**Kick-off: above-knee prosthetic leg**

Our dealers, the prosthetists who fit amputees, want a modular above-knee leg for the right side with an electronically controlled knee. Their active wearers need stairs, slopes and changes of pace without having to watch the knee. We expect to build 300 a year, each fitted to one person.

**Wearer and loads**
- Wearer up to 125 kg; a stride peaks at 1.2 times body weight.
- The structure goes to ISO 10328 testing at that weight.
- Mass 3.7 kg, with sock and shoe.

**Fit, for the reference wearer**
- Knee centre 560 mm above the floor. The dealer must be able to shorten this by 100 mm.
- The limb ends 105 mm above the knee centre.
- The knee and upper shin must go under ordinary trousers: at most 80 mm wide and 100 mm deep with the knee straight.
- Dealers stock size 26 feet with the trade's coupling: a square pyramid, 17 mm across its top, on a dome of 28 mm radius, held by four M8 set screws. In an EU 42 lace-up shoe its crown stands 99 mm above the floor.
- Socket, shin and foot must each tilt at least 6° any way for alignment, with hand keys.

**Knee**
- Bends at least 105°, for kneeling and getting into cars.
- Holds back at least 120 N m from straight to 90°, for stairs and sitting down.
- Swings at up to 400° a second.
- If power fails it must give way slowly, never collapse, and must still straighten.
- Runs 40 hours on a charge, at 5,000 strides in a 16-hour day.
- Works in rain and sweat; no swimming.

We are a small precision machining firm. We can't support steel moulds or forging dies, and one fitter builds each leg from start to finish.

# The design

I start with the loads. A stride peaks at 1.2 × 125 × 9.81 = 1.47 kN. At toe-off it acts about 134 mm ahead of the shin's axis, and at heel strike 55 mm behind it, so the shin must carry 197 N m one way and 82 N m the other. The knee must brake 120 N m over 90°, then swing almost free a moment later.

**What holds the knee back**

A motor that resists 120 N m at 400°/s (7 rad/s) handles 840 W, which is hopeless for something worn all day. A friction brake on a 25 mm radius needs 4.8 kN of drag, or 16 kN of clamping at a friction of 0.3, and it grabs. Oil needs only a small valve to be moved. A rotary vane on the knee axis is tempting, but with 36 mm of width and radii of 8 and 20 mm it needs the full 200 bar to make 120 N m, and it seals along straight edges and corners. I choose a linear damper behind the knee, with round seals.

The bore is 25 mm (491 mm²) and the relief valve opens at 200 bar, so the rod pushes with at most 9.8 kN. The head is a crank of 25 mm on the rod's eye, and the crank's direction decides everything. Pointing straight back, it would reach dead centre near 80° and the brake would vanish in the middle of sitting down. I tip it up, to 19 mm behind and 16 mm above the axis, with the lower pivot 23 behind and 135 below. Dead centre then lies at 120.4°, just past the 120° stop. The lever is 19.4 mm straight, 24.4 at 30° and 14.8 at 90°, so the limit torque is 191, 240 and 145 N m.

The pressure tube is 42CrMo4 with a 1.5 mm wall: 20 × 12.5 / 1.5 = 167 MPa of hoop stress. Outside it, within a 40 mm aluminium cylinder, lies a low-pressure reservoir. Its closed-cell foam ring takes up the rod's 6 ml and the oil's swelling.

**A valve meant to fail safe**

A rotary valve in the piston sets both directions. Its motor, 10 mm across, stands inside the hollow 14 mm rod, because the pivots are only 151 mm apart and there is no length for it on top. A torsion spring returns the open valve to 0, where two notches leave 0.1 mm². An end stop keeps it from going further: past −7° the notches would be shut, and a power failure at that moment would leave a knee that straightens but won't bend. The motor is rated at 30 N mm against a spring of 12 to 22. From stance at 8° to swing at 42° takes 34/600 = 57 ms. Four small ports in the tube let the knee straighten even with the valve at 0, and the piston closes three of them in turn to brake the last 10°. A coil spring in the tube, 47 N with the knee straight, helps the shin forward.

**Frame, head and stops**

A carbon shell needs a mould, and two bolted side plates would leave the pivots' alignment to the fitter. I mill the shin frame from one block of 7075-T6, 68 mm wide and 88 deep, with the damper between its cheeks. The knee head is milled from the same alloy and anodised.

The head turns on a 12 mm axle of hardened 420 stainless, in two composite bushes 12 mm long: 9,800 / (2 × 12 × 12) = 34 MPa. The damper's two pins are 10 mm, of the same steel. All three are held by countersunk screws at both ends.

A nitrile bumper stops the knee straight. With the full load on the toe, 118 mm ahead of the knee, it would see 174 N m at a lever of 26 mm, or 6.7 kN on 420 mm². That is 16 MPa, too much for rubber, so after 2° the head's shoulders land flat on the cheeks. Two smaller pads stop flexion.

**Little room under the limb**

The limb ends 105 mm above the knee. Dome, coupling, 15 mm of socket floor and a 6 mm anchor plate already reach 96 mm. I want a liner with a ratchet pin, since it holds in swing and is easy to put on, but its 18 mm lock stacked on top would reach 114. So the lock sits in the socket's floor behind the anchor plate, 38 mm behind the coupling's axis. The socket is printed in PA12 from the wearer's measurements, which needs no plaster or mould. Steel sleeves carry the anchor screws' pull through the nylon, which would creep.

**Down to the foot**

I use the foot's pyramid coupling again above and below the knee unit, so one set of keys aligns everything. The receivers are turned and milled from 7075-T6.

For height I prefer a tube cut to length over a telescope, which adds mass and a joint. A 25 × 2 tube has a section modulus of 770 mm³ and would swing between +256 and −106 MPa each stride, too much for 7075 over millions of cycles. A 30 × 2 tube has 1,155 mm³ and sees +171 and −71. It is bonded into a cuff at the ankle and clamped at the top, where toe-out is set. It has 135 mm bare, so 100 mm can come off.

The foot is a bought carbon spring in a silicone shell, the one piece that needs a mould, and a soft one does.

**Electronics and leads**

A 1 Ah cell and one board lie in a printed, gasketed tray in front of the damper, leaning 16° to clear it as it swings. Strain gauges in the cheeks tell heel from toe, and a Hall sensor on the bridge reads a magnet ring round the axle. The motor's lead is the only one that crosses the knee; it leaves the rod's eye, passes close under the axle and is held by an arm of the cover. The others stay on the shin, though the oil thermistor's follows the cylinder's few degrees of swing. All are potted where they enter the tray. A sealed socket in front charges the cell and lets the dealer set the knee. Its cap lies 0.6 mm behind the cheeks' edges, which take the load in kneeling.

**Building and servicing it**

The fitter builds piston, rod and damper first, fills the damper under vacuum, then hangs it in the frame. Head and axle follow, then the cover with its closed tray, the tube, foot and socket. The dealer can take off socket, foot or tube at the set screws and never opens the oil. The cover comes off with four screws.

**Check against the brief**

- Wearer of 125 kg, ISO 10328: to be tested. The printed socket and the couplings concern me most; their stresses, and the tube's where the clamp grips it, must be worked out first.
- Mass 3.7 kg: missed. Socket and liner 1.2, head 0.4, frame 0.37, damper 0.4, electronics 0.12, adapters and tube 0.68, foot 0.55, sock and shoe 0.5 make 4.2 kg. I keep 3.7 as the specified target; the socket is the first place to save. Or may it be counted without sock and shoe, 4.2 − 0.5 = 3.7 kg?
- Knee height 560 mm, shortened by 100: met.
- Limb end at 105 mm: met; the socket's floor is at 96, and the liner's end takes the 9 mm between.
- Trousers, 80 × 100 mm: met, 68 × 88.
- Foot coupling: met, 17 mm across the top, a dome of 28 mm radius, four M8 screws and the crown at 99 mm.
- Tilt of 6°: met, 7°. Past 3° the far set screw must be changed for a longer one.
- Bend of 105°: met, 120°. A socket tilted fully back loses a few of the last degrees.
- 120 N m to 90°: met, 145 N m at the worst angle. It fades after that, to about 54 N m at 110°, so the end of a deep squat is poorly braked. The brief asks for no braking there, but the wearer's instructions must say to take the weight on the other leg beyond 90°.
- 400°/s: to be tested. I estimate about 5 N m of drag, mostly from pushing the rod's oil through the small ports.
- Power failure: to be tested. The valve can't turn past 0, so a failure never finds it locked. With 25 N m on the knee, at a lever of 19.4 mm, the oil stands at 2.6 MPa and about 4.6 ml/s pass the 0.1 mm²; the rod sinks at 9.4 mm/s, and I estimate the knee yields at about 30°/s. Under 120 N m at 90° the same sum gives about 90°/s; if that is too fast, the notches must be narrower. The return spring must also turn the motor's gearhead back, or the valve stays open: that drag has to be measured against its 12 N mm before release.
- 40 hours: met by calculation with a new cell, 3.7 Wh / 0.08 W = 46 h. At 80% of its capacity, where such cells count as worn, it is missed, 37 h: the cell must be changed before it falls below 3.2 Wh, or be a larger one.
- Rain and sweat: to be tested.
- Stairs, slopes and changes of pace: not shown. Valve and sensors are drawn, but the firmware that sets the valve is no part of this design; it must be written and tried by wearers before release.

Two faults of mine stay open. The load line in standing passes about 20 mm behind the knee, which makes 125 × 9.81 × 0.02 = 25 N m of flexion, and the valve can't lock against it. Quiet standing is therefore missed: the knee sinks at about 30°/s. The socket must be printed leaning further forward, and the foot tilted to match, until the knee lies behind the load line and weight keeps it straight; the toe will then press harder on the stops. How far it must lean, how much tilt that leaves the dealer and what the stops then carry are still to be worked out. And the extension spring has little fatigue margin at full bend, because the cylinder has no room for a longer one. A break could trip the wearer, so it must first last 5,000 × 365 = 1.8 million bends on the bench for each year of use, or be made softer.

The model below doesn't have this lean yet. Next:

1. Work out the lean, redraw the socket, work out the stresses named above, and only then have a wearer stand on the leg between parallel bars with the valve at 0; no leg goes out before that.
2. Run the spring on the bench, also before release.
3. Get your answer on the mass, also before release; if it is no, 0.5 kg must come off.

design.py (build123d, millimetres) builds the pieces and their assembly, and ends with product, the parts list, where each made piece names the folder of its shop programs. Its other words: bodies: what moves as one, the first standing still; joins: how the copies of a body hold; joints: a tree, each at 0 in the pose drawn; holds_by: the pair that keeps a setting, or hand, or load; lifted: off the floor for this move; stops: copies that meet at the end of a range; loops: pins that close a linkage; springs: their two ends; cables: drawn only; order: each copy with the way it comes from, and how far; show: about six seconds of the product at work; stands: false if it is held, hung or bolted down; mounted: what a wall, door or bench holds; prop: only held or worked on; in_place: wound, tied or threaded where it sits; carries: the load of its use; yearly: how many are made in a year; spec: the ratings, loads, sizes and flows of such a product; drives: what moves each axis; tolerances: datums, sizes and fits that matter, by piece. Part 1 of 3:

FILE: design.py
"""Modular above-knee prosthesis, right side: socket, single-axis knee with a processor-controlled
hydraulic damper, pyramid adapters, pylon and leaf-spring foot, worn with a sock and a shoe.
X is forward, Y toward the other leg, Z up. The pylon stands on the Z axis."""

import functools
import math
from bisect import bisect
from itertools import accumulate

from build123d import *


# ---------------------------------------------------------------- skeleton
KNEE_X, KNEE_Z = 16, 560  # knee axis; socket, head and frame are drawn about it
CRANK = (-19, 16)  # upper damper pivot, from the knee axis; it reaches dead centre only past full flexion
TRUNNION = (-23, -135)  # lower damper pivot, from the knee axis
DAMPER_LENGTH = math.dist(CRANK, TRUNNION)
DAMPER_LEAN = math.degrees(math.asin((CRANK[0] - TRUNNION[0]) / DAMPER_LENGTH))
STROKE = DAMPER_LENGTH - math.hypot(*TRUNNION) + math.hypot(*CRANK)
FLEXION, OVERSTRAIGHT = 120, 2  # past straight, the bumper gives so far before the head lands on the cheeks
DAMPER_SWING = (-2.5, 8.5)  # how much further the cylinder leans as the knee bends
SHIN_APEX, ANKLE_APEX = 367, 99  # crowns of the two lower domes, above the floor
KNEE_APEX = 51  # crown of the knee's dome, above the knee axis
WEARER_KG = 125

# ---------------------------------------------------------------- standard faces
COARSE = {3: 0.5, 4: 0.7, 5: 0.8, 6: 1, 8: 1.25, 10: 1.5}  # ISO metric pitches
CLEAR = {3: 3.4, 5: 5.5, 6: 6.6, 10: 10.5}  # clearance holes
SUNK = {d: 2.24 * d for d in COARSE}  # countersinks for ISO 10642
LEAD = 0.5  # lead-in chamfers
PRESS = 0.03  # seats of valves and plugs are reamed this much under size; wrapped bushes are sold so much over, for H7 seats
JOURNAL_UNDER = 0.02  # their journals are ground to f7
RELIEF = 1.5  # run-out grooves of the damper's threads
# Modular prosthetic pyramid and receiver, with four M8 set screws; heights from the dome's crown
DOME_R = 28
PYRAMID_TOP, PYRAMID_H, PYRAMID_SLOPE, PYRAMID_ROOT_R = 17, 10.5, 15, 3
PEG_D = 21  # across the rounded corners
SET_SCREW, SET_SCREW_L, SET_SCREW_Z = 8, 14, 6.2  # 15 N m; past 3 degrees of tilt the far screw is changed for a longer one
POCKET_D, POCKET_Z, SEAT_D, LIP_D = 25, 13, 35, 39  # the lip is the hoop that takes the set screws' thrust
POCKET_W, POCKET_R = 26.4, 7  # milled square, in which the pyramid tilts 7 degrees every way
COUPLING, COUPLING_PITCH, COUPLING_RELIEF = 36, 1.5, 2.5  # prosthetic adapter thread M36 x 1.5
TUBE_D, TUBE_WALL = 30, 2  # prosthetic pylon tube

# ---------------------------------------------------------------- socket (made to measure)
# Rows: height above the knee axis, back, front, outer side, inner side, fullness
SOCKET_ROWS = [(53, -38, 24, -26, 26, 2.6), (72, -57, 26, -35, 35, 2.4), (99, -74, 30, -46, 46, 2.3), (120, -90, 34, -53, 53, 2.2),
               (140, -99, 36, -57, 57, 2.2), (178, -105, 37, -62, 62, 2.2),
               (260, -120, 36, -72, 70, 2.2), (360, -138, 34, -84, 78, 2.3)]
SOCKET_WALL, BRIM_WALL, SOCKET_FLOOR, BRIM_R = 4, 3.4, 96, 1.5  # the wall thins toward the brim, so that it gives a little
CUP = [(SOCKET_FLOOR, 12.5), (99, 23), (106, 35), (120, 47)]  # height and radius of the bowl round the lock, which leads the liner's pin in
TROUGH_R = 24  # room for the cylinder in the socket's back when kneeling
BRIM = [(-95, 352, 0), (-55, 352, 70), (25, 314, 120), (90, 312, 0)]  # high at the hip, low at the groin
BLOCK = [(-42, 103, 5), (-2, 103, 5), (-14, 168, 5), (-46, 168, 5)]  # raised block on the outer side
BLOCK_Y, BLOCK_LEAN = -59, 5  # its face at the lower edge, leaning out with the socket
VENT, VENT_D = (14, 142), 5
LINER_T, LINER_END, LINER_GAP, LINER_TOP, UMBRELLA_T = 3, 9, 0.3, 305, 5
LOCK_X, LOCK_D, LOCK_H, LOCK_PIN_D, LOCK_PIN_L, FUNNEL_D = -38, 24, 18, 7, 22, 22
BUTTON_Z, BUTTON_WAY, BUTTON_D, BUTTON_FROM, BUTTON_TO = 86, 222, 15, 24, 36
ANCHOR_D, ANCHOR_W, ANCHOR_T, ANCHOR_PCD, WELL_PLAY = 42, 58, 6, 26, 0.3  # oblong, so it can't turn in the socket
RECEIVER_D, SOCKET_RECEIVER_H, RECEIVER_EDGE = 45, 24, 0.8
ANCHOR_SCREW_L = 30  # class 10.9, 12 N m
SPACER = (6.4, 10, SOCKET_FLOOR - ANCHOR_T - KNEE_APEX - SOCKET_RECEIVER_H)  # steel sleeves take the screws' pull, so the nylon has none to creep under
FILLER_GRIP, FILLER_WALL, FILLER_RIB = 3, 2.5, 9  # hollow from below, with a rib that takes its screw

# ---------------------------------------------------------------- knee head
HEAD_TOP, HEAD_W, SHOULDER_W = 38, 46, 66
HUB_R, EAR_R = 13.5, 10.5
NOSE_X, NOSE_TIP, NOSE_Z, NOSE_H = 29, 32.5, 12, 9
SLOT_W, SLOT_FRONT, SLOT_TOP, SLOT_R = 16.6, 11, 23, 6.5  # room for the rod's eye
EYE_ROOM_FRONT, EYE_ROOM_TOP = -10, 30  # higher behind the pyramid's screw
STOP_ANGLE, STOP_FROM, STOP_TO = 117, 16, 31  # the shoulders' flexion stop is a ray from the knee axis
HEAD_TAIL, THROAT_R = [(-21, 35, 1), (-21, HEAD_TOP, 0)], 3.2
SHOULDER_X, STOP_LAND = 18, (0.55, 1.07)  # the land that meets the cheek's top edge, in shares of its length
PYRAMID_D, SPIGOT, SPIGOT_L = 40, 20, 5  # the same pyramid stands on the head and on the tube clamp
PYRAMID_SCREW, PYRAMID_SCREW_L, PYRAMID_TAPPED, PYRAMID_DRILLED = 10, 20, 12.5, 15  # class 10.9, 70 N m
PYRAMID_PIN, PYRAMID_PIN_Y = (5, 10), 15  # sets the pyramid square to the knee axis, and takes the leg's twist
CAP_X, CAP_W, CAP_Z = 37, 42, (22, 40)  # kneecap
TONGUE_X, TONGUE_W, TONGUE_Z, TONGUE_R = 16, 14, 24, 3.2
CAP_PIN, CAP_PIN_D, CAP_PIN_L = (22.5, 31), 6, 45
AXLE_D, AXLE_L, AXLE_SCREW, AXLE_SCREW_L = 12, 60, 8, 12
AXLE_HOLE, AXLE_LEAD = (10.5, 14), 0.4  # tapped and drilled depth
KNEE_BUSH, KNEE_BUSH_Y, BUSH_PLAY = (AXLE_D, 14, 12), 8.35, 0.03  # bore, outside, length; the bore stays so much over size once pressed in
WASHER_D, WASHER_T, WASHER_SEAT = 24, 1.5, 0.5
DAMPER_PIN_D, DAMPER_PIN_L = 10, 40
EYE_BUSH = (DAMPER_PIN_D, 12, 15)
MAGNET, MAGNET_SEAT = (14, 20, 2), 2.1  # under the inner thrust washer
HALL, HALL_AT = (2, 5, 7), (20.5, 0)  # on the back of the bridge, facing the magnet

# ---------------------------------------------------------------- shin frame
FRAME_W, FRAME_BOTTOM = 68, -155
GAP, LUG_GAP, LUG_Z = 48.3, 41.2, (-122, -108)  # between the cheeks, and lower down between the lugs
FRAME_FRONT = [(15, 29, 3), (37, 9, 30), (43.5, -14, 80), (44, -80, 220), (20, -147, 14), (9, FRAME_BOTTOM, 14)]
FRAME_BACK = [(-34, FRAME_BOTTOM, 3.2), (-45, -128, 4), (-23, -106, 70), (-8, -68, 80), (-9, -39, 20)]
FRAME_BOSS = [(-16, -6.5, 9), (-12, 9, 13)]
HORN_FROM, HORN_TO = 14, 30  # seat of the flexion pad, along the stop's ray
UPPER_WINDOW = [(22, -14, 5), (7, -28, 3.2), (33, -86, 3.2), (35.5, -27, 8)]
LOWER_WINDOW = [(3, -48, 3.2), (-1, -82, 60), (-17, -117, 5), (-3, -133, 8), (13, -132, 6), (26, -92, 8)]
RIB_RECESS, RIB_Y = [(10, -24, 3.2), (0, -34, 3.2), (1, -62, 8), (23, -100, 3.2), (33.5, -72, 8)], 29.5
CREASE, CREASE_ANGLE = (-14, -27), 28  # lower edge of the flat pad round the axle
TAPER = [(0, FRAME_W / 2, 0), (6, 32.5, 25), (140, 29.5, 0)]  # half width, by distance below the crease
BEVEL = [(5, 42, 0), (45, 3, 45), (45, -84, 230), (10, -170, 0)]  # where the front bevel leaves the edge
BEVEL_Y, BEVEL_ANGLE = 27.3, 24
BRIDGE_X, BRIDGE_Z = (19, 33), (-12, 7)
BASE_T, SILL_X, SILL_Z = 8, (3, 10), -136
ROOT_R, LUG_ROOT_R, LUG_ROOT_X = 6.2, 3.2, -11  # inside corners between the cheeks; tighter under the damper's bushes
BASE_SCREW, BASE_SCREWS, BASE_SCREW_L, PILOT_D, PILOT_H = 6, (22, 15), 16, 10, 3  # four of class 10.9, 12 N m: the seat stays shut to 250 N m from the toe and 130 from the heel
PIVOT_D, PIVOT_L, PIVOT_SCREW, PIVOT_SCREW_L, PIVOT_HOLE = 10, 53, 6, 10, (8.5, 10.5)
PIVOT_SEAT_D, PIVOT_SEAT_Y = 14, 29.5
BUSH_D, BUSH_L, BUSH_FLANGE, BUSH_WALL = 12, 9, 18, 1
BUMPER, BUMPER_X = (12, 35, NOSE_Z - BRIDGE_Z[1]), 26  # nitrile, 90 Shore A
PAD, PAD_AT = (12, 8.4, 2), 22.6  # flexion pads of the same
GAUGE, GAUGES_AT = (5, 9, 0.4), [(-15, -96), (32, -96)]  # on the inside of both cheeks

# ---------------------------------------------------------------- damper, twin tube; heights above the lower pivot
# In flexion the oil under the piston passes the control valve, or at 200 bar (9.8 kN) the relief valve. In extension the oil over it goes back through
# the same valve, which so sets both ways, and by four small ports in the tube (0.9 mm2), which let the knee straighten with the valve at 0.
# The check valves refill the tube. Between tube and cylinder lies the reservoir, under 2 bar.
CYLINDER_D, CYLINDER_TOP, RESERVOIR_D = 40, 91, 36
SUMP_D, SUMP_Z = 33, (7.5, 14)
FOOT_D, FOOT_BOTTOM, FOOT_TOP, FOOT_W = 44, -9, 10.5, 38.9
FOOT_SIDE = [(9.5, FOOT_BOTTOM, 3), (CYLINDER_D / 2 + 0.3, 1, 5)]
FILL, FILL_L, FILL_AT, FILL_SEAT_D, FILL_RING = 4, 6, (-14, 0, -0.5), 9, (4.2, 8, 1)
PROBE, PROBE_Z = (2.4, 6), 4.5  # oil thermistor
CAP_THREAD, CAP_PITCH, CAP_BOTTOM, CAP_GAP = 37, 1, 84.3, 0.3  # the cap clamps guide, tube and plate, and stays clear of the cylinder's end
CAP_SEAL, CAP_NECK_D, CAP_NECK_L, CAP_SEAT_D = (35, 1.5), 35.2, 2.65, 37.6
CAP_CROWN = [(CYLINDER_D / 2, 92), (12.5, 97.2)]
SPANNER_W, SPANNER_R, SPANNER_Z = 3, 16, 93.5
BORE, LINING_D, LINING_Z, SPIGOT_PLAY = 25, 28, (9.5, 87), 0.04  # the pressure tube
EXTENSION_PORTS = [(0.7, 76), (0.5, 77), (0.5, 78), (0.4, 82)]  # diameter and height; the piston shuts the lower three in turn over the last 10 degrees
BASE_SEAL, BASE_GROOVE_D, BASE_GROOVE_Z = (23, 1), 23.4, (10.4, 11.7)  # the groove lies clear above the tube's lead-in
BASE_FOOT_D, BASE_WAYS, BASE_FLATS, BASE_BOSS_D, BASE_TOP = (18, 27), (8, 1), 28.4, 19, 21.5
CARTRIDGE_L, CHECK, RELIEF_VALVE = 9, (7, 5.5), (5.5, 4)  # diameter, and that of the port below
CHECKS_AT, RELIEF_AT = [(4.2, -1.3), (-4.2, -1.3)], (0, 5)
FOAM_T, FOAM_Z = 3, (15, 70)  # 17 ml of closed cells take up the rod's 6 ml and the oil's swelling
GUIDE_D, GUIDE_Z, DRAIN_D, DRAIN_R, DRAIN_WAY = 32, (84.5, 91.5), 1, 14.7, (1.5, 0.6)
ROD_D, ROD_PLAY, ROD_SEAL_D, ROD_SEAL_H, WIPER_D = 14, 0.05, 22, 4.5, 16.5
SPRING_D, SPRING_WIRE, SPRING_COILS, SPRING_FREE, SPRING_Z = 24, 1.8, 7, 93, 12.2  # ends ground, shot peened; 47 N with the knee straight, 101 N fully bent; the seals drag about 30 N
# Piston, valve and rod: heights above the rod's lower end
PISTON_Z, PISTON_D, PISTON_NECK_D, PISTON_FLATS = 83.3, 24.92, 17, (14, 6)
PISTON_LAND, PISTON_END = (-11.5, -4.2), -22.2
RING_GROOVE_D, RING_GROOVE_Z, RING_T, RING_SEAL = 20.1, (-10.5, -8.3), 1, (20, 1.8)
ROD_THREAD, ROD_PITCH, ROD_THREAD_TOP, ROD_TAPPED, JOINT_SEAL = 11, 0.75, 5.7, 7.5, (9.5, 1)
PISTON_TOP, WELL_D, WELL_Z = 13.5, 6.8, 2.4
VALVE_BORE, VALVE_ROOF, VALVE_PLAY, VALVE_W, VALVE_Z = 8, -1, 0.01, 5.7, (-17, -11)  # ground, and lapped into its honed bore
VALVE_SHANK_D, VALVE_FLATS_TOP = 7, -7  # the shank's shoulder reaches past the stem seal, so the washer lies between it and the piston's roof
PISTON_PLUG_D, PISTON_PLUG_Z = 9, (-22, -17.25)
PORT_D, PORT_Z, OUTLET_Z = 2.5, -14.2, -2.7
NOTCH_W, NOTCH_TIP, NOTCH_OFFSET = 0.4, -11, 1  # two tapered notches open at -7 degrees and meter 0.1 mm2 at 0, 0.5 at 27; then the ports open
VALVE_RANGE = (0, 70)  # the return spring brings it back to the stop at 0, the safe setting, from which the encoder counts; it can't lock
SAFE, STANCE, EXTENDING, SWING, FREE_SWING = VALVE_RANGE[0], 8, 25, 42, VALVE_RANGE[1]
STEM_D, STEM_TOP, STEM_CORD, STEM_SEAL_D, STEM_SEAL_W = 4, 17.7, 1, 5.6, 1.4
VALVE_WASHER = (4.1, 7.5, 0.5)
STOP_PIN, STOP_PIN_Z, STOP_PIN_TAIL, STOP_FLOOR = (1.5, 8), 11.2, 3.2, 10.2
RETURN_WIRE, RETURN_R, RETURN_Z, RETURN_TURNS, RETURN_PRELOAD = 0.6, 2.5, (2.8, 10), 10.75, 90  # guided by the stem; 12 N mm at 0, 22 wide open
RETURN_LEG, RETURN_BEND_R, RETURN_HOOK, RETURN_TIP, RETURN_SLOT = 3.5, 1.2, 0.4, 0.7, 1.5
TANG_W, TANG_L = 1.5, 5
MOTOR_D, MOTOR_L, MOTOR_SEAT, MOTOR_SHAFT_D = 10, 32, 18.2, 3
ROD_L = DAMPER_LENGTH - PISTON_Z  # to the eye's centre
EYE_R, EYE_W, EYE_NECK = 10.5, 16, (7.3, 12)
WIRE_ROOM_D, WIRE_ROOM_TOP, WIRE_Z, WIRE_SEAL = 8, ROD_L - 7.5, ROD_L - 9, (3, 3.5)  # way for the motor's lead
SPRING_FITTED = PISTON_Z + PISTON_LAND[0] - SPRING_Z

# ---------------------------------------------------------------- electronics, in a leaning bay before the flexed damper
BAY_AT, BAY_LEAN = (-25, 0, -135), 16
TRAY_X, TRAY_Z, TRAY_W, TRAY_WALL, TRAY_FLOOR = (23, 43.5), (16, 78), 40, 1.8, 2.2
TRAY_MID = sum(TRAY_Z) / 2
PILLAR_D, PILLAR_PITCH, INSERT_D, INSERT_L = 7, 51, 4, 4
SCREW_SEAL, SCREW_SEAL_SEAT = (3, 1), (5.4, 0.8)  # O-rings on the pillars keep out what creeps past the screws
CRADLE_PLAY, CRADLE_WALL, CRADLE_H = 0.2, 1.5, 2.5  # half rings on the cover locate the pillars
BOARD, BOARD_X, BOARD_HOLES, BOARD_HOLE_D, BOARD_NOTCH = (57, 35, 1.6), 35.4, (51, 29), 2.4, 8
# Mouths of the sockets, from the board's middle, the way they face along it, and their JST series; no two take the same plug
MOTOR_PLUG, HALL_PLUG, CHARGE_PLUG, CELL_PLUG = (18, 8.5, 1, "SH"), (16, -4.6, 1, "SUR"), (18, -12.5, 1, "SH"), (-18.5, 8.5, -1, "SH")
PROBE_PLUG = (-16.5, -1, -1, "SH")
GAUGE_PLUGS = {-1: (0, 12.5, 1, "SUR"), 1: (0, -12.5, 1, "SUR")}
PLUG_Z = {"SH": 1.5, "SUR": 0.9}  # height of the leads over the board
POST_D, POST_PILOT, BOARD_SCREW = 5.5, 1.7, (2.2, 6.5)
CELL, CELL_WAY = (8, 30, 42), (-25.5, CELL_PLUG[1], 3)  # the slot for its leads in the board: end, side, width
NEST_PLAY, NEST_WALL, NEST_H, CELL_PAD = 0.2, 1.2, 3, (34, 24, 3)
GASKET_T, GASKET_GAP, TRAY_R, TRAY_GRIP = 2, 1.4, 4, 3  # the pillars hold the rim off the cover
THICK_LEAD, THIN_LEAD = 1.2, 0.8  # of motor, Hall sensor and charging socket; of thermistor and gauges
POTTING_T, POTTING_BEAD = 0.6, 1  # sealant fills each lead's notch level with the rim, so the gasket bears all round; outside it stands as a bead
MOTOR_WAY_Y, HALL_WAY_Y, CHARGE_WAY_Y = -8, 6, 10  # notches in the tray's upper wall
PROBE_WAY_Y, GAUGE_WAYS_Z = 7, (62, 58)  # in its lower wall, and in its sides
CLIP_X, CLIP_Z, CLIP_Y = 33.5, -37, (-5, -1)  # clip on the cover for the leads from the knee
ARM_X, ARM_Z, ARM_W, ARM_T = (18, 24), -12.5, 6, 2  # an arm under the bridge holds the motor's lead near the knee axis
COVER_Z, COVER_PLAY, GAUGE_ROOM = (3, -149), 0.4, 1.5
COVER_SCREWS = [(BRIDGE_X[1], -4), (SILL_X[1], -142)]
COVER_SCREW_Y, COVER_GRIP, M3_SCREW_L = 12, 2, 8
JACK_Y, JACK_Z, JACK_X = 11, -30, (35.5, 38)  # its cap lies behind the cheeks' edges, on which the wearer kneels
JACK_THREAD, JACK_FLANGE, JACK_TAIL, JACK_NUT, JACK_MATE = (10, 0.75), (13, 3), 15, (12, 2.5), 8  # M8 sensor socket, IEC 61076-2-104

# ---------------------------------------------------------------- shin adapters and pylon
ADAPTER_D, ADAPTER_H, ADAPTER_SEAT_D, ADAPTER_RECESS, ADAPTER_DOME = 52, 20, 41, 11.5, (5, 24)  # the dome begins at this height, with this radius
GOLD_D, GOLD_EDGE, GOLD_SPIGOT = RECEIVER_D, 1.5, 10.5  # a square key in its pocket draws it onto its shoulder at 180 N m; both threads are timed, so it lands square to the knee
GOLD_H = KNEE_Z + FRAME_BOTTOM - ADAPTER_H - SHIN_APEX
CLAMP_D, CLAMP_RIM, COLLAR_D, COLLAR_Z, SKIRT_D, CLAMP_END = 52, -22, 38.5, (-30, -43), 36, -72
CLAMP_BORE, CLAMP_STOP, CLAMP_LIP_D = TUBE_D + 0.05, SLOT_TOP - KNEE_APEX, 42
LUG_W, LUG_H, SLIT_W, CLAMP_SCREW_X, CLAMP_SCREW_Y, CLAMP_SCREW_L = 26, 24, 2, 8, 19, 16
SLIT_END_D, SLIT_END_Z, SPOT_FACE_D = 7, -32, 9  # a hole rounds the slit's end
PYLON_SEAT, PYLON_GRIP, PYLON_GLUE, PYLON_CHAMFER = 19, 42, 0.1, 0.6  # the pylon is bonded into its receiver
CUFF_D = (39, 33.5)  # the receiver's cuff thins toward its mouth, so it hands the load to the tube by degrees
PYLON_L = SHIN_APEX + CLAMP_STOP - ANKLE_APEX - PYLON_SEAT

# ---------------------------------------------------------------- foot: a bought carbon spring in a shell
PLATE_X, PLATE_T, PLATE_R, ANKLE_DOME_D, FOOT_SCREWS = (-48, 19), 9, 8, 35, [(x, y) for x in (-40, -24) for y in (-14, 14)]
FOOT_SCREW_L = 25
LEAF_TOP, LEAF_T, LEAF_W, LEAF_END, LEAF_TIP_T = 81, 6.5, 52, 162, 2.5  # under the wearer the toe gives 27 mm, the heel 14
TOE_R, SPLIT_W, SPLIT_X = 21, 3, 60
HEEL_T, HEEL_W, HEEL_X, HEEL_TIP_T, HEEL_FLAT, NUT_PLATE = 5, 48, -68, 3, 22, (32, 4.5)
HEEL_PAD, HEEL_PAD_X = (17, 26, 2), -55.5
SHELL_WALL, SHELL_TOP, SHELL_INSET = 2.8, 86, 4
TIP_GRIP, TIP_PLAY = 14, 0.3  # hoods in the shell that hold the tips of both leaves
INSOLE_HEEL, INSOLE_TOE = 36, 22
INSOLE = [(-110, INSOLE_HEEL, 0), (-5, INSOLE_HEEL, 120), (75, INSOLE_TOE, 120), (200, INSOLE_TOE, 0)]

# ---------------------------------------------------------------- sock and shoe
# Rows: along the foot, outer side, inner side, top
LAST_ROWS = [(-88, -13, 13, 56), (-84, -23, 23, 76), (-78, -30, 30, 97), (-68, -35, 35, 120), (-45, -39, 39, 148), (0, -41, 41, 148),
             (30, -43, 43, 125), (50, -45, 45, 106), (65, -47, 47, 89), (82, -48, 48, 76), (120, -46, 48, 64), (150, -38, 44, 58),
             (167, -26, 35, 53), (174, -14, 24, 47)]
LAST_MID, LAST_FULLNESS, LEATHER, OVERLAY = 30, (2.7, 4), 2, 2
WELT = [(-110, 37, 0), (-60, 35, 300), (14, 31, 60), (52, 16, 80), (125, 16, 250), (200, 26, 0)]
TREAD = [(200, 15, 0), (118, 0, 260), (40, 0, 150), (-3, 4, 1), (-4, 0, 0), (-110, 0, 0)]
SOLE_PLAN = [(-93, -42, 40), (20, -46, 400), (110, -55, 150), (181, -36, 38), (181, 47, 38), (110, 55, 150), (20, 46, 400), (-93, 42, 40)]
TOPLINE = [(-110, 107, 0), (-64, 107, 30), (-14, 87, 55), (19, 97, 20), (36, 130, 0)]
QUARTER = [(-110, 0, 0), (34, 0, 0), (76, 54, 14), (80, 170, 0), (-110, 170, 0)]
TOE_CAP_X, THROAT_W = 124, 14
LACES, LACE_D, LACE_SPAN, BOW_R = [(41, 115), (51, 105), (61, 93.5), (72, 82.5)], 3, 34, 9
SOCK_ROWS = [(SHELL_TOP, -72, 56, -33, 33, 3), (102, -66, 43, -31, 31, 2.8), (117, -52, 31, -28, 28, 2.4), (129, -36, 25, -25, 25, 2.2),
             (142, -29, 22, -22, 22, 2), (158, -27, 20.5, -20.5, 20.5, 2), (174, -26, 19.5, -19, 19, 2)]
SOCK_T = 2.3

MIN = (Align.CENTER, Align.CENTER, Align.MIN)
MAX = (Align.CENTER, Align.CENTER, Align.MAX)
SIDES = (-1, 1)  # outer side first
SIDE = Plane.XZ  # seen from the outer side
FRONT = Plane.YZ
UPRIGHT = Plane((0, 0, 0), x_dir=(0, 0, 1), z_dir=(0, 1, 0))  # rows that run upward


# ================================================================ sketches and lofts
def polar(r, degrees):
    return r * math.cos(math.radians(degrees)), r * math.sin(math.radians(degrees))


def outline(corners, plane=Plane.XY):
    """A face through corners (x, y) or (x, y, fillet radius)."""
    with BuildSketch() as sketch:
        with BuildLine():
            Polyline(*[c[:2] for c in corners], close=True)
        make_face()
        for x, y, *radius in corners:
            if radius and radius[0]:
                fillet(sketch.vertices().sort_by_distance((x, y, 0))[0], radius[0])
    return plane * sketch.face()


def half_section(points):
    """A turned part's half section through (radius, z); a third number is the radius of an arc that ends there, + anticlockwise."""
    with BuildSketch(SIDE) as sketch:
        with BuildLine():
            for a, b in zip(points, points[1:] + points[:1]):
                RadiusArc(a[:2], b[:2], -b[2]) if len(b) > 2 else Line(a[:2], b[:2])
        make_face()
    return sketch.sketch


def core_d(d, pitch=None):
    """The tapping drill."""
    return round(d - (pitch or COARSE[d]) + 0.01, 1)


def tapped(d, depth, drilled, pitch=None):
    """The room of a blind tapped hole that goes down from z = 0."""
    with BuildPart() as hole:
        Cylinder(d / 2, depth, align=MAX)
        Cylinder(core_d(d, pitch) / 2, drilled, align=MAX)
    return hole.part


def section(x, y0, y1, z0, z1, above, below, mid):
    """A rounded outline across X; fullness 2 is an ellipse, 6 nearly square."""
    y, half, edges = (y0 + y1) / 2, (y1 - y0) / 2, []
    for high, power in ((z1 - mid, above), (z0 - mid, below)):
        turns = [k * math.pi / 400 for k in range(401)]
        rise = [abs(math.sin(t)) ** (2 / power) if 0 < k < 400 else 0 for k, t in enumerate(turns)]
        fine = [Vector(x, y + half * math.copysign(abs(math.cos(t)) ** (2 / power), math.cos(t)), mid + high * r) for t, r in zip(turns, rise)]
        run = [0, *accumulate((b - a).length for a, b in zip(fine, fine[1:]))]
        spots = [(bisect(run, s := run[-1] * k / 12) - 1, s) for k in range(1, 12)]
        points = [fine[0], *(fine[i] + (fine[i + 1] - fine[i]) * ((s - run[i]) / (run[i + 1] - run[i])) for i, s in spots), fine[-1]]
        ways = [Vector(0, 0, math.copysign(run[-1] / 12, way * high)) for way in (1, -1)]
        edges.append(Edge.make_spline(points, ways, parameters=list(range(13)), scale=False))
    return Wire(edges)


def even(rows, count):
    """Rows at even steps, on curves that pass through the given ones and never overshoot them."""
    steps = [math.hypot(b[0] - a[0], max(abs(v - u) for u, v in zip(a[1:5], b[1:5]))) for a, b in zip(rows, rows[1:])]
    rates = [[(v - u) / h for u, v in zip(a, b)] for a, b, h in zip(rows, rows[1:], steps)]
    slopes = [rates[0], *([2 * p * q / (p + q) if p * q > 0 else 0 for p, q in zip(a, b)] for a, b in zip(rates, rates[1:])), rates[-1]]
    out = []
    for i in range(count):
        s, k = i * sum(steps) / (count - 1), 0
        while k < len(steps) - 1 and s > steps[k]:
            s, k = s - steps[k], k + 1
        t, h = s / steps[k], steps[k]
        out.append([(1 + 2 * t) * (1 - t) ** 2 * a + t * (1 - t) ** 2 * h * p + t * t * (3 - 2 * t) * b + t * t * (t - 1) * h * q
                    for a, b, p, q in zip(rows[k], rows[k + 1], slopes[k], slopes[k + 1])])
    return out


def inset(rows, wall):
    """The same rows, a wall further in."""
    out = []
    for k, row in enumerate(rows):
        a, b = rows[max(k - 1, 0)], rows[min(k + 1, len(rows) - 1)]
        sides = [row[i] + wall * math.hypot(1, (b[i] - a[i]) / (b[0] - a[0])) * (1 if i % 2 else -1) for i in range(1, 5)]
        out.append((row[0], *sides, *row[5:]))
    return out


def upright_body(rows, count=24):
    """A smooth solid through rows (height, back, front, y0, y1, fullness)."""
    rows = [(*r, r[5], (r[3] + r[4]) / 2) for r in rows]
    return Solid.make_loft([UPRIGHT * section(*r) for r in even(rows, count)])


@functools.cache
def last_body(wall):
    """The shape of the shoe, a wall further in; it runs out below the sole."""
    rows, out = LAST_ROWS, []
    for k, (x, y0, y1, top) in enumerate(rows):
        a, b = rows[max(k - 1, 0)], rows[min(k + 1, len(rows) - 1)]
        dx, dy, dz = b[0] - a[0], (b[2] - b[1] - a[2] + a[1]) / 2, b[3] - a[3]
        along = dy / math.hypot(dx, dy)  # the ends move in along the foot
        side, down = wall * dx / math.hypot(dx, dy), wall * (math.hypot(dx, dz) - along * dz) / dx
        out.append((x + wall * along, y0 + side, y1 - side, -20 + wall, top - down, *LAST_FULLNESS, LAST_MID))
    return Solid.make_loft([section(*r) for r in even(out, 32)])


def prism(corners, width=200):
    """A side outline, extruded to both sides."""
    with BuildPart() as part:
        extrude(outline(corners, SIDE), width / 2, both=True)
    return part.part


def above(line, lift=0, top=200):
    """All that lies over a side profile, up to a height."""
    return prism([(x, z + lift, r) for x, z, r in line] + [(line[-1][0], top), (line[0][0], top)])


def facing(at, way):
    """The place whose z points that way."""
    return Plane(at, z_dir=way).location


# ================================================================ pyramid joints
def dome_z(r):
    return math.sqrt(DOME_R**2 - r * r) - DOME_R


def dome_skin(d):
    """From the dome's rim up to the top of the peg, which leans out like the pyramid's faces."""
    sin, cos = polar(1, PYRAMID_SLOPE)[::-1]
    top = (PEG_D / 2, PYRAMID_H - LEAD)
    across = top[0] * cos - (top[1] + DOME_R) * sin + PYRAMID_ROOT_R  # the root's centre, from the dome's
    along = math.sqrt((DOME_R + PYRAMID_ROOT_R) ** 2 - across**2)
    r, z = across * cos + along * sin, along * cos - across * sin
    share = DOME_R / (DOME_R + PYRAMID_ROOT_R)
    return [(d / 2, dome_z(d / 2)), (r * share, z * share - DOME_R, DOME_R),
            (r - PYRAMID_ROOT_R * cos, z - DOME_R + PYRAMID_ROOT_R * sin, -PYRAMID_ROOT_R), top, (PEG_D / 2 - LEAD, PYRAMID_H)]


def on_facets(z, out=0):
    """Places on the pyramid's four faces at a height, z pointing out of the face."""
    half = PYRAMID_TOP / 2 - (PYRAMID_H - z) * math.tan(math.radians(PYRAMID_SLOPE))
    return [Rot(0, 0, 90 * k) * Pos(half, 0, z) * Rot(0, 90 + PYRAMID_SLOPE, 0) * Pos(0, 0, out) for k in range(4)]


def facet_length():
    """From the pyramid's top edge down a face to the plane that touches the dome."""
    cos, sin = polar(1, PYRAMID_SLOPE)
    return PYRAMID_TOP / 2 * sin + (PYRAMID_H + DOME_R) * cos - DOME_R


def facets():
    """What is cut off a round peg to leave the pyramid, with a radius at its root."""
    with BuildPart() as cut:
        extrude(outline([(-5, 0), (facet_length(), 0, PYRAMID_ROOT_R), (facet_length(), 12), (-5, 12)], SIDE), PEG_D, both=True)
    return [place * cut.part for place in on_facets(PYRAMID_H)]


def receiver_skin(d):
    """From the lip up a chamfer, which clears the foot's plate and the flexed damper, to the ring that carries the set screws."""
    lip = dome_z(SEAT_D / 2)
    return [(LIP_D / 2, lip), (d / 2, lip + (d - LIP_D) / 2)]


def receiver_seat():
    """From the pocket's wall over the seat that the dome is drawn into."""
    return [(POCKET_D / 2, dome_z(POCKET_D / 2)), (SEAT_D / 2, dome_z(SEAT_D / 2), -DOME_R)]


def pocket_sketch():
    with BuildSketch(Plane.XY.offset(POCKET_Z)) as sketch:
        RectangleRounded(POCKET_W, POCKET_W, POCKET_R)
    return sketch.sketch


def set_screw_holes(d=SET_SCREW, start=1, length=20):
    with BuildPart() as holes:
        with Locations(*on_facets(SET_SCREW_Z, start)):
            Cylinder(d / 2, length, align=MIN)
    return holes.part


def root_d(d, pitch):
    """Diameter of an outside thread's run-out groove."""
    return d - 1.4 * pitch


# ================================================================ socket
def socket_room():
    return [(z, LOCK_X - r, LOCK_X + r, -r, r, 2) for z, r in CUP] + inset(SOCKET_ROWS, SOCKET_WALL)[4:-1] + inset(SOCKET_ROWS, BRIM_WALL)[-1:]


@functools.cache
def limb_room(wall=0):
    """The inside of the socket, a wall further in."""
    return upright_body(inset(socket_room(), wall), 40)


def anchor_holes():
    return [polar(ANCHOR_PCD / 2, 45 + 90 * k) for k in range(4)]


def anchor_sketch(play=0):
    with BuildSketch() as sketch:
        SlotOverall(ANCHOR_W + 2 * play, ANCHOR_D + 2 * play, rotation=90)
    return sketch.sketch


BUTTON = facing((LOCK_X, 0, BUTTON_Z), (*polar(1, BUTTON_WAY), 0))
WELL_H = 60  # the anchor's way down through the cup
FLEXED_DAMPER = facing((CRANK[0], 0, CRANK[1]), (Rot(0, FLEXION, 0) * Pos(TRUNNION[0], 0, TRUNNION[1])).position - Vector(CRANK[0], 0, CRANK[1]))


def make_socket():
    with BuildPart() as block:
        face = Plane((0, BLOCK_Y, BLOCK[0][1]), x_dir=(1, 0, 0), z_dir=(0, *polar(1, 180 + BLOCK_LEAN)))
        extrude(outline([(x, z - BLOCK[0][1], r) for x, z, r in BLOCK], face), 32, dir=-face.z_dir)
        fillet(block.faces().sort_by(Axis.Y)[0].edges(), 3)
    with BuildPart() as seat:  # of the receiver
        Cylinder(RECEIVER_D / 2 + 0.2, SOCKET_RECEIVER_H, align=MAX)
        fillet(seat.edges().sort_by(Axis.Z)[-1], 1.5 * RECEIVER_EDGE)
    with BuildPart() as socket:
        add(upright_body(SOCKET_ROWS))
        add(block.part)
        extrude(outline(BRIM + [(BRIM[-1][0], 400), (BRIM[0][0], 400)], FRONT), 200, both=True, mode=Mode.SUBTRACT)
        add(limb_room(), mode=Mode.SUBTRACT)
        fillet([e for e in socket.edges().filter_by(GeomType.BSPLINE) + socket.edges().filter_by(GeomType.ELLIPSE) if e.bounding_box().min.Z > LINER_TOP], BRIM_R)
        with Locations((0, 0, KNEE_APEX + SOCKET_RECEIVER_H)):
            add(seat.part, mode=Mode.SUBTRACT)
        extrude(Plane.XY.offset(SOCKET_FLOOR - ANCHOR_T) * anchor_sketch(WELL_PLAY), WELL_H, mode=Mode.SUBTRACT)
        with Locations(*[(x, y, SOCKET_FLOOR - ANCHOR_T) for x, y in anchor_holes()]):
            Hole(SPACER[1] / 2 + 0.2, SPACER[2] + 1)
        with Locations((0, 0, KNEE_APEX)):  # the key's way to the alignment screws
            add(set_screw_holes(SET_SCREW + 1, 10, 40), mode=Mode.SUBTRACT)
        with Locations((LOCK_X, 0, SOCKET_FLOOR + 1)):
            Cylinder(LOCK_D / 2 + 0.2, LOCK_H + 1, align=MAX, mode=Mode.SUBTRACT)
            Cylinder(LOCK_PIN_D / 2 + 1, LOCK_PIN_L + 3, align=MAX, mode=Mode.SUBTRACT)
        with Locations(BUTTON):
            Cylinder(4, BUTTON_TO, align=MIN, mode=Mode.SUBTRACT)
            with Locations((0, 0, BUTTON_FROM - 4)):
                Cylinder(BUTTON_D / 2 + 0.5, BUTTON_TO, align=MIN, mode=Mode.SUBTRACT)
        with Locations(facing((VENT[0], 0, VENT[1]), (0, -1, 0))):
            Cylinder(VENT_D / 2, 70, align=MIN, mode=Mode.SUBTRACT)
        with Locations(FLEXED_DAMPER):
            Cylinder(TROUGH_R, DAMPER_LENGTH, align=MIN, mode=Mode.SUBTRACT)
    return socket.part


def make_cup_filler():  # closes the bowl over the anchor's screws, and is unscrewed to check them
    with BuildPart() as hollow:
        with BuildSketch(Plane.XY.offset(SOCKET_FLOOR)):
            add(anchor_sketch(-FILLER_WALL))
            Rectangle(ANCHOR_W, FILLER_RIB, mode=Mode.SUBTRACT)
        extrude(amount=WELL_H - ANCHOR_T)
        add(limb_room().moved(Pos(0, 0, -2 * FILLER_WALL)), mode=Mode.SUBTRACT)
    with BuildPart() as filler:
        extrude(Plane.XY.offset(SOCKET_FLOOR) * anchor_sketch(), WELL_H - ANCHOR_T)
        add([limb_room(), hollow.part], mode=Mode.SUBTRACT)
        with Locations((0, 0, SOCKET_FLOOR + FILLER_GRIP)):
            Cylinder(3.2, WELL_H, align=MIN, mode=Mode.SUBTRACT)
            Hole(CLEAR[3] / 2 + 0.1, FILLER_GRIP + 1)
    return filler.part


def make_liner():  # drawn as the limb stretches it
    with BuildPart() as limb:
        add(limb_room(LINER_GAP + LINER_T))
        split(bisect_by=Plane.XY.offset(SOCKET_FLOOR + LINER_END), keep=Keep.TOP)
    with BuildPart() as liner:
        add(limb_room(LINER_GAP))
        split(bisect_by=Plane.XY.offset(LINER_TOP), keep=Keep.BOTTOM)
        split(bisect_by=Plane.XY.offset(SOCKET_FLOOR + UMBRELLA_T), keep=Keep.TOP)
        add(limb.part, mode=Mode.SUBTRACT)
    return liner.part


def make_liner_umbrella():
    """The liner's stiff round end, with the M10 thread for its pin."""
    with BuildPart() as umbrella:
        add(limb_room(LINER_GAP))
        split(bisect_by=Plane.XY.offset(SOCKET_FLOOR + UMBRELLA_T), keep=Keep.BOTTOM)
        with Locations((LOCK_X, 0, SOCKET_FLOOR)):
            Hole(5, 2 * UMBRELLA_T)
    return umbrella.part


def make_liner_pin():
    with BuildPart() as pin:
        Cylinder(LOCK_PIN_D / 2, LOCK_PIN_L, align=MAX)
        chamfer(pin.edges().sort_by(Axis.Z)[0], 2)
        Cylinder(5, 4.5, align=MIN)
        with BuildSketch():  # its collar draws up against the umbrella
            RegularPolygon(6, 6, major_radius=False)
        extrude(amount=-2)
        with Locations(*[(0, 0, -z) for z in range(5, 19, 3)]):  # ratchet grooves
            Torus(LOCK_PIN_D / 2, 0.8, mode=Mode.SUBTRACT)
    return pin.part


def make_pin_lock():  # its ratchet, and the travel of the button that frees it, are not drawn
    with BuildPart() as lock:
        Cylinder(LOCK_D / 2, LOCK_H, align=MAX)
        CounterSinkHole(LOCK_PIN_D / 2 + 0.1, FUNNEL_D / 2, counter_sink_angle=100)
        with Locations(facing((5, 0, BUTTON_Z - SOCKET_FLOOR), (1, 0, 0))):
            Cylinder(3, LOCK_D, align=MIN, mode=Mode.SUBTRACT)
    return lock.part


def make_lock_button():
    with BuildPart() as button:
        revolve(half_section([(0, 5.5), (3, 5.5), (3, BUTTON_FROM), (BUTTON_D / 2, BUTTON_FROM), (BUTTON_D / 2, BUTTON_TO - 3),
                              (BUTTON_D / 2 - 3, BUTTON_TO, 3), (0, BUTTON_TO)]), Axis.Z)
    return button.part


def make_socket_anchor():
    with BuildPart() as anchor:
        extrude(anchor_sketch(), -ANCHOR_T)
        chamfer(anchor.faces().sort_by(Axis.Z)[0].edges(), LEAD)
        with Locations(*anchor_holes()):
            CounterSinkHole(CLEAR[6] / 2, SUNK[6] / 2, counter_sink_angle=90)
        Hole(3 / 2)
    return anchor.part


SOCKET_RECEIVER_SKIN = [*receiver_skin(RECEIVER_D), (RECEIVER_D / 2, SOCKET_RECEIVER_H - RECEIVER_EDGE), (RECEIVER_D / 2 - RECEIVER_EDGE, SOCKET_RECEIVER_H)]


def make_socket_receiver():
    with BuildPart() as receiver:
        revolve(half_section([*SOCKET_RECEIVER_SKIN, (0, SOCKET_RECEIVER_H), (0, POCKET_Z), (POCKET_D / 2, POCKET_Z), *receiver_seat()]), Axis.Z)
        extrude(pocket_sketch(), -2 * POCKET_Z, mode=Mode.SUBTRACT)
        add(set_screw_holes(), mode=Mode.SUBTRACT)
        with Locations(*[(x, y, SOCKET_RECEIVER_H) for x, y in anchor_holes()]):
            Hole(6 / 2, SOCKET_RECEIVER_H - POCKET_Z)
    return receiver.part


# ================================================================ knee head
PYRAMID_BASE = HEAD_TOP - KNEE_APEX
SPIGOT_END, SPIGOT_R = PYRAMID_BASE - SPIGOT_L, (SPIGOT - SPIGOT_PLAY) / 2
SPIGOT_SKIN = [(SPIGOT_R - LEAD, SPIGOT_END), (SPIGOT_R, SPIGOT_END + LEAD), (SPIGOT_R, PYRAMID_BASE), (PYRAMID_D / 2, PYRAMID_BASE)]
PYRAMID_PIN_DEPTH = PYRAMID_PIN[1] / 2 + 0.3


def make_knee_pyramid():
    with BuildPart() as pyramid:
        revolve(half_section([*SPIGOT_SKIN, *dome_skin(PYRAMID_D), (0, PYRAMID_H), (0, SPIGOT_END)]), Axis.Z)
        add(facets(), mode=Mode.SUBTRACT)
        with Locations(facing((0, 0, SPIGOT_END), (0, 0, -1))):
            add(tapped(PYRAMID_SCREW, PYRAMID_TAPPED, PYRAMID_DRILLED), mode=Mode.SUBTRACT)
        with Locations((0, PYRAMID_PIN_Y, PYRAMID_BASE)):
            Hole(PYRAMID_PIN[0] / 2, PYRAMID_PIN_DEPTH)
    return pyramid.part


def head_sketch():
    """Side outline: hub and crank ear, under the top block with its nose."""
    lean = math.degrees(math.atan2(CRANK[1], CRANK[0]) + math.acos((HUB_R - EAR_R) / math.hypot(*CRANK)))
    hub, ear = polar(HUB_R, lean), polar(EAR_R, lean)
    throat = Vector(HEAD_TAIL[0][:2]).normalized() * math.hypot(*CRANK)
    with BuildSketch() as sketch:
        add(outline([(throat.X, throat.Y), (CRANK[0] + ear[0], CRANK[1] + ear[1]), hub, (HUB_R, 0), (HUB_R, NOSE_Z, 4.2), (NOSE_TIP, NOSE_Z, 0.5),
                     (NOSE_X, NOSE_Z + NOSE_H, 4.2), (NOSE_X, HEAD_TOP), *HEAD_TAIL[::-1]]))
        Circle(HUB_R)
        with Locations(CRANK):
            Circle(EAR_R)
        fillet(sketch.vertices().sort_by_distance((CRANK[0], CRANK[1] + EAR_R, 0))[0], THROAT_R)
    return SIDE * sketch.sketch


def shoulder_sketch():
    """The wide top of the head, which lands on the cheeks' horns in flexion, and flat on their top edges if the bumper is overloaded."""
    rear, front = Vector(FRAME_BOSS[-1][:2]), Vector(FRAME_FRONT[0][:2])
    heel, toe = [(rear + (front - rear) * share).rotate(Axis.Z, OVERSTRAIGHT) for share in STOP_LAND]
    return outline([(*polar(STOP_FROM, STOP_ANGLE), 2), (heel.X, heel.Y), (toe.X, toe.Y, 3), (SHOULDER_X, HEAD_TOP), *HEAD_TAIL[::-1], (*polar(STOP_TO, STOP_ANGLE), 4.2)], SIDE)


def slot_sketch(front=SLOT_FRONT, top=SLOT_TOP):
    return outline([(-60, -SLOT_W / 2), (front, -SLOT_W / 2, SLOT_R), (front, SLOT_W / 2, SLOT_R), (-60, SLOT_W / 2)], Plane.XY.offset(top))


def tongue_sketch(play=0):
    half = TONGUE_W / 2 - play
    return outline([(NOSE_X + 4, -half), (NOSE_X + 4, half), (TONGUE_X + play, half, TONGUE_R), (TONGUE_X + play, -half, TONGUE_R)], Plane.XY.offset(TONGUE_Z + play))


FLANK_Y = HEAD_W / 2 - WASHER_SEAT
BUSH_MOUTHS = {-1: FLANK_Y, 1: FLANK_Y - MAGNET_SEAT}


def make_knee_head():
    with BuildPart() as head:
        extrude(head_sketch(), HEAD_W / 2, both=True)
        extrude(shoulder_sketch(), SHOULDER_W / 2, both=True)
        extrude(slot_sketch(), 40, dir=(0, 0, -1), mode=Mode.SUBTRACT)
        extrude(slot_sketch(EYE_ROOM_FRONT, EYE_ROOM_TOP), 40, dir=(0, 0, -1), mode=Mode.SUBTRACT)
        extrude(tongue_sketch(), HEAD_TOP, dir=(0, 0, 1), mode=Mode.SUBTRACT)
        for side in (1, -1):
            with Locations(facing((0, side * FLANK_Y, 0), (0, side, 0))):
                Cylinder(WASHER_D / 2 + 0.1, 2 * WASHER_SEAT, align=MIN, mode=Mode.SUBTRACT)
            with Locations(facing((0, side * BUSH_MOUTHS[side], 0), (0, side, 0))):
                Cylinder(MAGNET[1] / 2 + 0.1, MAGNET_SEAT, align=MIN, mode=Mode.SUBTRACT)
                CounterSinkHole(KNEE_BUSH[1] / 2, KNEE_BUSH[1] / 2 + LEAD, HEAD_W / 2, 90)
            with Locations(facing((CRANK[0], side * HEAD_W / 2, CRANK[1]), (0, side, 0))):
                CounterSinkHole(DAMPER_PIN_D / 2, SUNK[PIVOT_SCREW] / 2, HEAD_W / 2, 90)
        with Locations(facing((CAP_PIN[0], 0, CAP_PIN[1]), (0, 1, 0))):
            Hole(CAP_PIN_D / 2)
        with Locations((0, 0, HEAD_TOP)):
            CounterBoreHole(CLEAR[PYRAMID_SCREW] / 2, SPIGOT / 2, SPIGOT_L + LEAD, HEAD_TOP - SLOT_TOP + 1)
            CounterSinkHole(SPIGOT / 2, SPIGOT / 2 + LEAD, 2 * LEAD, 90)
            with Locations((0, PYRAMID_PIN_Y)):
                Hole(PYRAMID_PIN[0] / 2, PYRAMID_PIN_DEPTH)
    return head.part


def make_kneecap():
    with BuildPart() as cap:
        back = NOSE_X + 0.1
        extrude(outline([(back, -CAP_W / 2), (CAP_X, -CAP_W / 2, 6), (CAP_X, CAP_W / 2, 6), (back, CAP_W / 2)], Plane.XY.offset(CAP_Z[0])), CAP_Z[1] - CAP_Z[0], dir=(0, 0, 1))
        fillet([e for e in cap.edges().filter_by(Plane.XY) if e.center().X > back + 0.5], 3)
        extrude(tongue_sketch(0.25), HEAD_TOP - TONGUE_Z - 0.5, dir=(0, 0, 1))
        with Locations(facing((CAP_PIN[0], 0, CAP_PIN[1]), (0, 1, 0))):
            Hole(CAP_PIN_D / 2 + 0.05)
    return cap.part


def axle_sink(screw, length, span):
    """Countersink in an axle's end: its screws seat on the cheeks or ears, span apart."""
    return SUNK[screw] - (span - length) + 0.1


def axle(d, length, screw, hole, span):
    with BuildPart() as part:
        Cylinder((d - JOURNAL_UNDER) / 2, length)
        chamfer(part.edges().filter_by(GeomType.CIRCLE), AXLE_LEAD)
        for end in (1, -1):
            with Locations(facing((0, 0, end * length / 2), (0, 0, end))):
                add(tapped(screw, *hole), mode=Mode.SUBTRACT)
                CounterSinkHole(screw / 2, axle_sink(screw, length, span) / 2, 3, 90)
    return part.part


KNEE_AXLE = (AXLE_D, AXLE_L, AXLE_SCREW, AXLE_HOLE, FRAME_W)

PIVOT_AXLE = (PIVOT_D, PIVOT_L, PIVOT_SCREW, PIVOT_HOLE, 2 * PIVOT_SEAT_Y)
DAMPER_AXLE = (DAMPER_PIN_D, DAMPER_PIN_L, PIVOT_SCREW, PIVOT_HOLE, HEAD_W)


def make_knee_axle():
    return axle(*KNEE_AXLE)


def make_pivot_pin():
    return axle(*PIVOT_AXLE)


def make_damper_pin():
    return axle(*DAMPER_AXLE)


# ================================================================ shin frame
STOP = Rot(0, -(STOP_ANGLE + FLEXION), 0)  # x along the stop's ray at full flexion, z into the horn
COLUMN_X = -KNEE_X  # the pylon's axis, from the knee's


def frame_sketch():
    horn, notch = [(STOP * Pos(r, 0, PAD[2])).position for r in (HORN_TO, HORN_FROM)]
    return outline([*FRAME_FRONT, *FRAME_BACK, (horn.X, horn.Z, 2), (notch.X, notch.Z, 3.2), *FRAME_BOSS], SIDE)


def channel_sketch(bottom, top, play=0, radius=ROOT_R):
    """The room between the cheeks, seen from the front."""
    lug, gap = LUG_GAP / 2 - play, GAP / 2 - play
    half = [(lug, bottom, radius), (lug, LUG_Z[0], 10), (gap, LUG_Z[1], 10), (gap, top, radius)]
    return outline(half + [(-y, z, r) for y, z, r in half[::-1]], FRONT)


def over_bridge_sketch():
    return outline([(-GAP / 2, BRIDGE_Z[1], ROOT_R), (GAP / 2, BRIDGE_Z[1], ROOT_R), (GAP / 2, 50), (-GAP / 2, 50)], FRONT)


def cheek_sculpture():
    """What is taken off the outer cheek: its taper below the crease, and the bevel along its front."""
    across = Plane((CREASE[0], 0, CREASE[1]), x_dir=(polar(1, CREASE_ANGLE - 90)[0], 0, polar(1, CREASE_ANGLE - 90)[1]),
                   z_dir=(polar(1, CREASE_ANGLE)[0], 0, polar(1, CREASE_ANGLE)[1]))
    out = -across.y_dir.Y
    slope = [(s, out * y, r) for s, y, r in TAPER]
    with BuildPart() as taper:
        extrude(outline([*slope, (TAPER[-1][0], out * FRAME_W), (0, out * FRAME_W)], across), 150, both=True)
    with BuildPart() as bevel:
        run, rise = polar(1, BEVEL_ANGLE)
        extrude(outline([*BEVEL, (90, BEVEL[-1][1]), (90, BEVEL[0][1])], SIDE.offset(BEVEL_Y)).moved(Pos(10 * run, 10 * rise, 0)), 32, dir=(-run, -rise, 0))
    return [taper.part, bevel.part]


def base_holes():
    return [(COLUMN_X + sx * BASE_SCREWS[0] / 2, sy * BASE_SCREWS[1] / 2) for sx in (1, -1) for sy in (1, -1)]


COVER_TAPPED, COVER_DRILLED = 7, 9


def make_shin_frame():
    with BuildPart() as cheek:
        extrude(frame_sketch(), FRAME_W / 2, dir=(0, -1, 0))
        add(cheek_sculpture(), mode=Mode.SUBTRACT)
        extrude(outline(RIB_RECESS, SIDE.offset(RIB_Y)), 10, dir=(0, -1, 0), mode=Mode.SUBTRACT)
        for window in (UPPER_WINDOW, LOWER_WINDOW):
            extrude(outline(window, SIDE), FRAME_W, both=True, mode=Mode.SUBTRACT)
        with Locations(facing((0, -FRAME_W / 2, 0), (0, -1, 0))):
            CounterSinkHole(AXLE_D / 2, SUNK[AXLE_SCREW] / 2, FRAME_W / 2, 90)
        with Locations(facing((TRUNNION[0], -PIVOT_SEAT_Y, TRUNNION[1]), (0, -1, 0))):
            Cylinder(PIVOT_SEAT_D / 2, 5, align=MIN, mode=Mode.SUBTRACT)
            CounterSinkHole(PIVOT_D / 2, SUNK[PIVOT_SCREW] / 2, PIVOT_SEAT_Y, 90)
    with BuildPart() as frame:
        add(cheek.part)
        mirror(about=Plane.XZ)
        extrude(channel_sketch(SILL_Z, BRIDGE_Z[0]), 100, both=True, mode=Mode.SUBTRACT)
        extrude(over_bridge_sketch(), 100, both=True, mode=Mode.SUBTRACT)
        extrude(channel_sketch(FRAME_BOTTOM + BASE_T, 50).moved(Pos(SILL_X[0], 0, 0)), 100, dir=(-1, 0, 0), mode=Mode.SUBTRACT)  # behind the sill
        extrude(channel_sketch(FRAME_BOTTOM + BASE_T, 50, radius=LUG_ROOT_R).moved(Pos(LUG_ROOT_X, 0, 0)), 100, dir=(-1, 0, 0), mode=Mode.SUBTRACT)
        extrude(channel_sketch(SILL_Z, 50).moved(Pos(BRIDGE_X[0], 0, 0)), 100, dir=(-1, 0, 0), mode=Mode.SUBTRACT)  # behind the bridge
        extrude(channel_sketch(SILL_Z, 50).moved(Pos(BRIDGE_X[1], 0, 0)), 100, dir=(1, 0, 0), mode=Mode.SUBTRACT)  # seats of the shin cover
        extrude(channel_sketch(FRAME_BOTTOM - 20, BRIDGE_Z[0]).moved(Pos(SILL_X[1], 0, 0)), 100, dir=(1, 0, 0), mode=Mode.SUBTRACT)
        with Locations((COLUMN_X, 0, FRAME_BOTTOM)):
            Hole(PILOT_D / 2, BASE_T + 1)
        with Locations(*[(x, y, FRAME_BOTTOM + BASE_T) for x, y in base_holes()]):
            CounterSinkHole(CLEAR[BASE_SCREW] / 2, SUNK[BASE_SCREW] / 2, BASE_T + 1, 90)
        (bridge_x, bridge_z), (sill_x, sill_z) = COVER_SCREWS
        for y in (COVER_SCREW_Y, -COVER_SCREW_Y):
            with Locations(facing((bridge_x, y, bridge_z), (1, 0, 0))):
                add(tapped(3, COVER_TAPPED, COVER_DRILLED), mode=Mode.SUBTRACT)
            with Locations(facing((sill_x, y, sill_z), (1, 0, 0))):
                Hole(3 / 2, SILL_X[1] - SILL_X[0])
    return frame.part


def make_extension_bumper():
    with BuildPart() as bumper:
        with BuildSketch():
            RectangleRounded(*BUMPER[:2], 2)
        extrude(amount=BUMPER[2])
    return bumper.part


def make_flexion_pad():
    with BuildPart() as pad:
        with BuildSketch():
            RectangleRounded(*PAD[:2], 1)
        extrude(amount=PAD[2])
    return pad.part


# ================================================================ damper
CAP_SHOULDER = CYLINDER_TOP + CAP_GAP
CAP_THREAD_Z = (CAP_BOTTOM, CAP_SHOULDER - CAP_NECK_L)
MOUTH_THREAD_Z = (CAP_BOTTOM - 0.3, CAP_THREAD_Z[1] - 0.3)
CYLINDER_SKIN = [(FOOT_D / 2, FOOT_BOTTOM), (FOOT_D / 2, FOOT_TOP - 2), (CYLINDER_D / 2, FOOT_TOP), (CYLINDER_D / 2, CYLINDER_TOP - 0.2), (CYLINDER_D / 2 - 0.2, CYLINDER_TOP)]
# Inward from the mouth: lead-in, O-ring seat, thread, run-out, reservoir, sump
CYLINDER_BORE = [(CAP_SEAT_D / 2 + 0.3, CYLINDER_TOP), (CAP_SEAT_D / 2, CYLINDER_TOP - 0.6), (CAP_SEAT_D / 2, MOUTH_THREAD_Z[1]), (CAP_THREAD / 2, MOUTH_THREAD_Z[1]),
                 (CAP_THREAD / 2, MOUTH_THREAD_Z[0]), (CAP_THREAD / 2 + 0.1, MOUTH_THREAD_Z[0]), (CAP_THREAD / 2 + 0.1, MOUTH_THREAD_Z[0] - RELIEF),
                 (RESERVOIR_D / 2, MOUTH_THREAD_Z[0] - RELIEF), (RESERVOIR_D / 2, SUMP_Z[1]), (SUMP_D / 2, SUMP_Z[1] - 1.5), (SUMP_D / 2, SUMP_Z[0])]
FILL_PORT, PROBE_AT = facing(FILL_AT, (0, 0, -1)), facing((FOOT_SIDE[-1][0], 0, PROBE_Z), (1, 0, 0))


def foot_side_sketch():
    half = FOOT_SIDE + [(FOOT_SIDE[-1][0], CYLINDER_TOP + 1, 0)]
    return outline(half + [(-x, z, r) for x, z, r in half[::-1]], SIDE)


def make_cylinder():  # a spanner holds it by the flats of its foot
    with BuildPart() as cylinder:
        revolve(half_section([(0, FOOT_BOTTOM), *CYLINDER_SKIN, *CYLINDER_BORE, (0, SUMP_Z[0])]), Axis.Z)
        extrude(foot_side_sketch(), FOOT_D, both=True, mode=Mode.INTERSECT)
        for side in SIDES:
            with Locations((0, side * (FOOT_W / 2 + 5), FOOT_TOP)):
                Box(2 * FOOT_D, 10, 30, align=MAX, mode=Mode.SUBTRACT)
            with Locations(facing((0, side * FOOT_W / 2, 0), (0, side, 0))):
                CounterSinkHole(BUSH_D / 2, BUSH_D / 2 + LEAD, FOOT_W / 2, 90)
        with Locations(FILL_PORT):
            Cylinder(FILL_SEAT_D / 2, 20, align=MIN, mode=Mode.SUBTRACT)
            Hole(FILL / 2, SUMP_Z[0] - FILL_AT[2] + 1)
        with Locations(PROBE_AT):
            Hole(PROBE[0] / 2 + 0.05, PROBE[1] + LEAD)
    return cylinder.part


BASE_R, LINING_SEAT_R, BASE_WAYS_TOP = (SUMP_D - 0.1) / 2, (BORE - SPIGOT_PLAY) / 2, SUMP_Z[0] + BASE_WAYS[1]
BASE_SKIN = [(BASE_FOOT_D[1] / 2, SUMP_Z[0]), (BASE_FOOT_D[1] / 2, BASE_WAYS_TOP), (BASE_R, BASE_WAYS_TOP), (BASE_R, LINING_Z[0]), (LINING_SEAT_R, LINING_Z[0]),
             (LINING_SEAT_R, BASE_GROOVE_Z[0]), (BASE_GROOVE_D / 2, BASE_GROOVE_Z[0]), (BASE_GROOVE_D / 2, BASE_GROOVE_Z[1]), (LINING_SEAT_R, BASE_GROOVE_Z[1]),
             (LINING_SEAT_R, SPRING_Z - 0.2), (LINING_SEAT_R - 0.2, SPRING_Z), (BASE_BOSS_D / 2, SPRING_Z), (BASE_BOSS_D / 2, BASE_TOP - LEAD), (BASE_BOSS_D / 2 - LEAD, BASE_TOP)]
CARTRIDGES = [(CHECK, CHECKS_AT), (RELIEF_VALVE, [RELIEF_AT])]
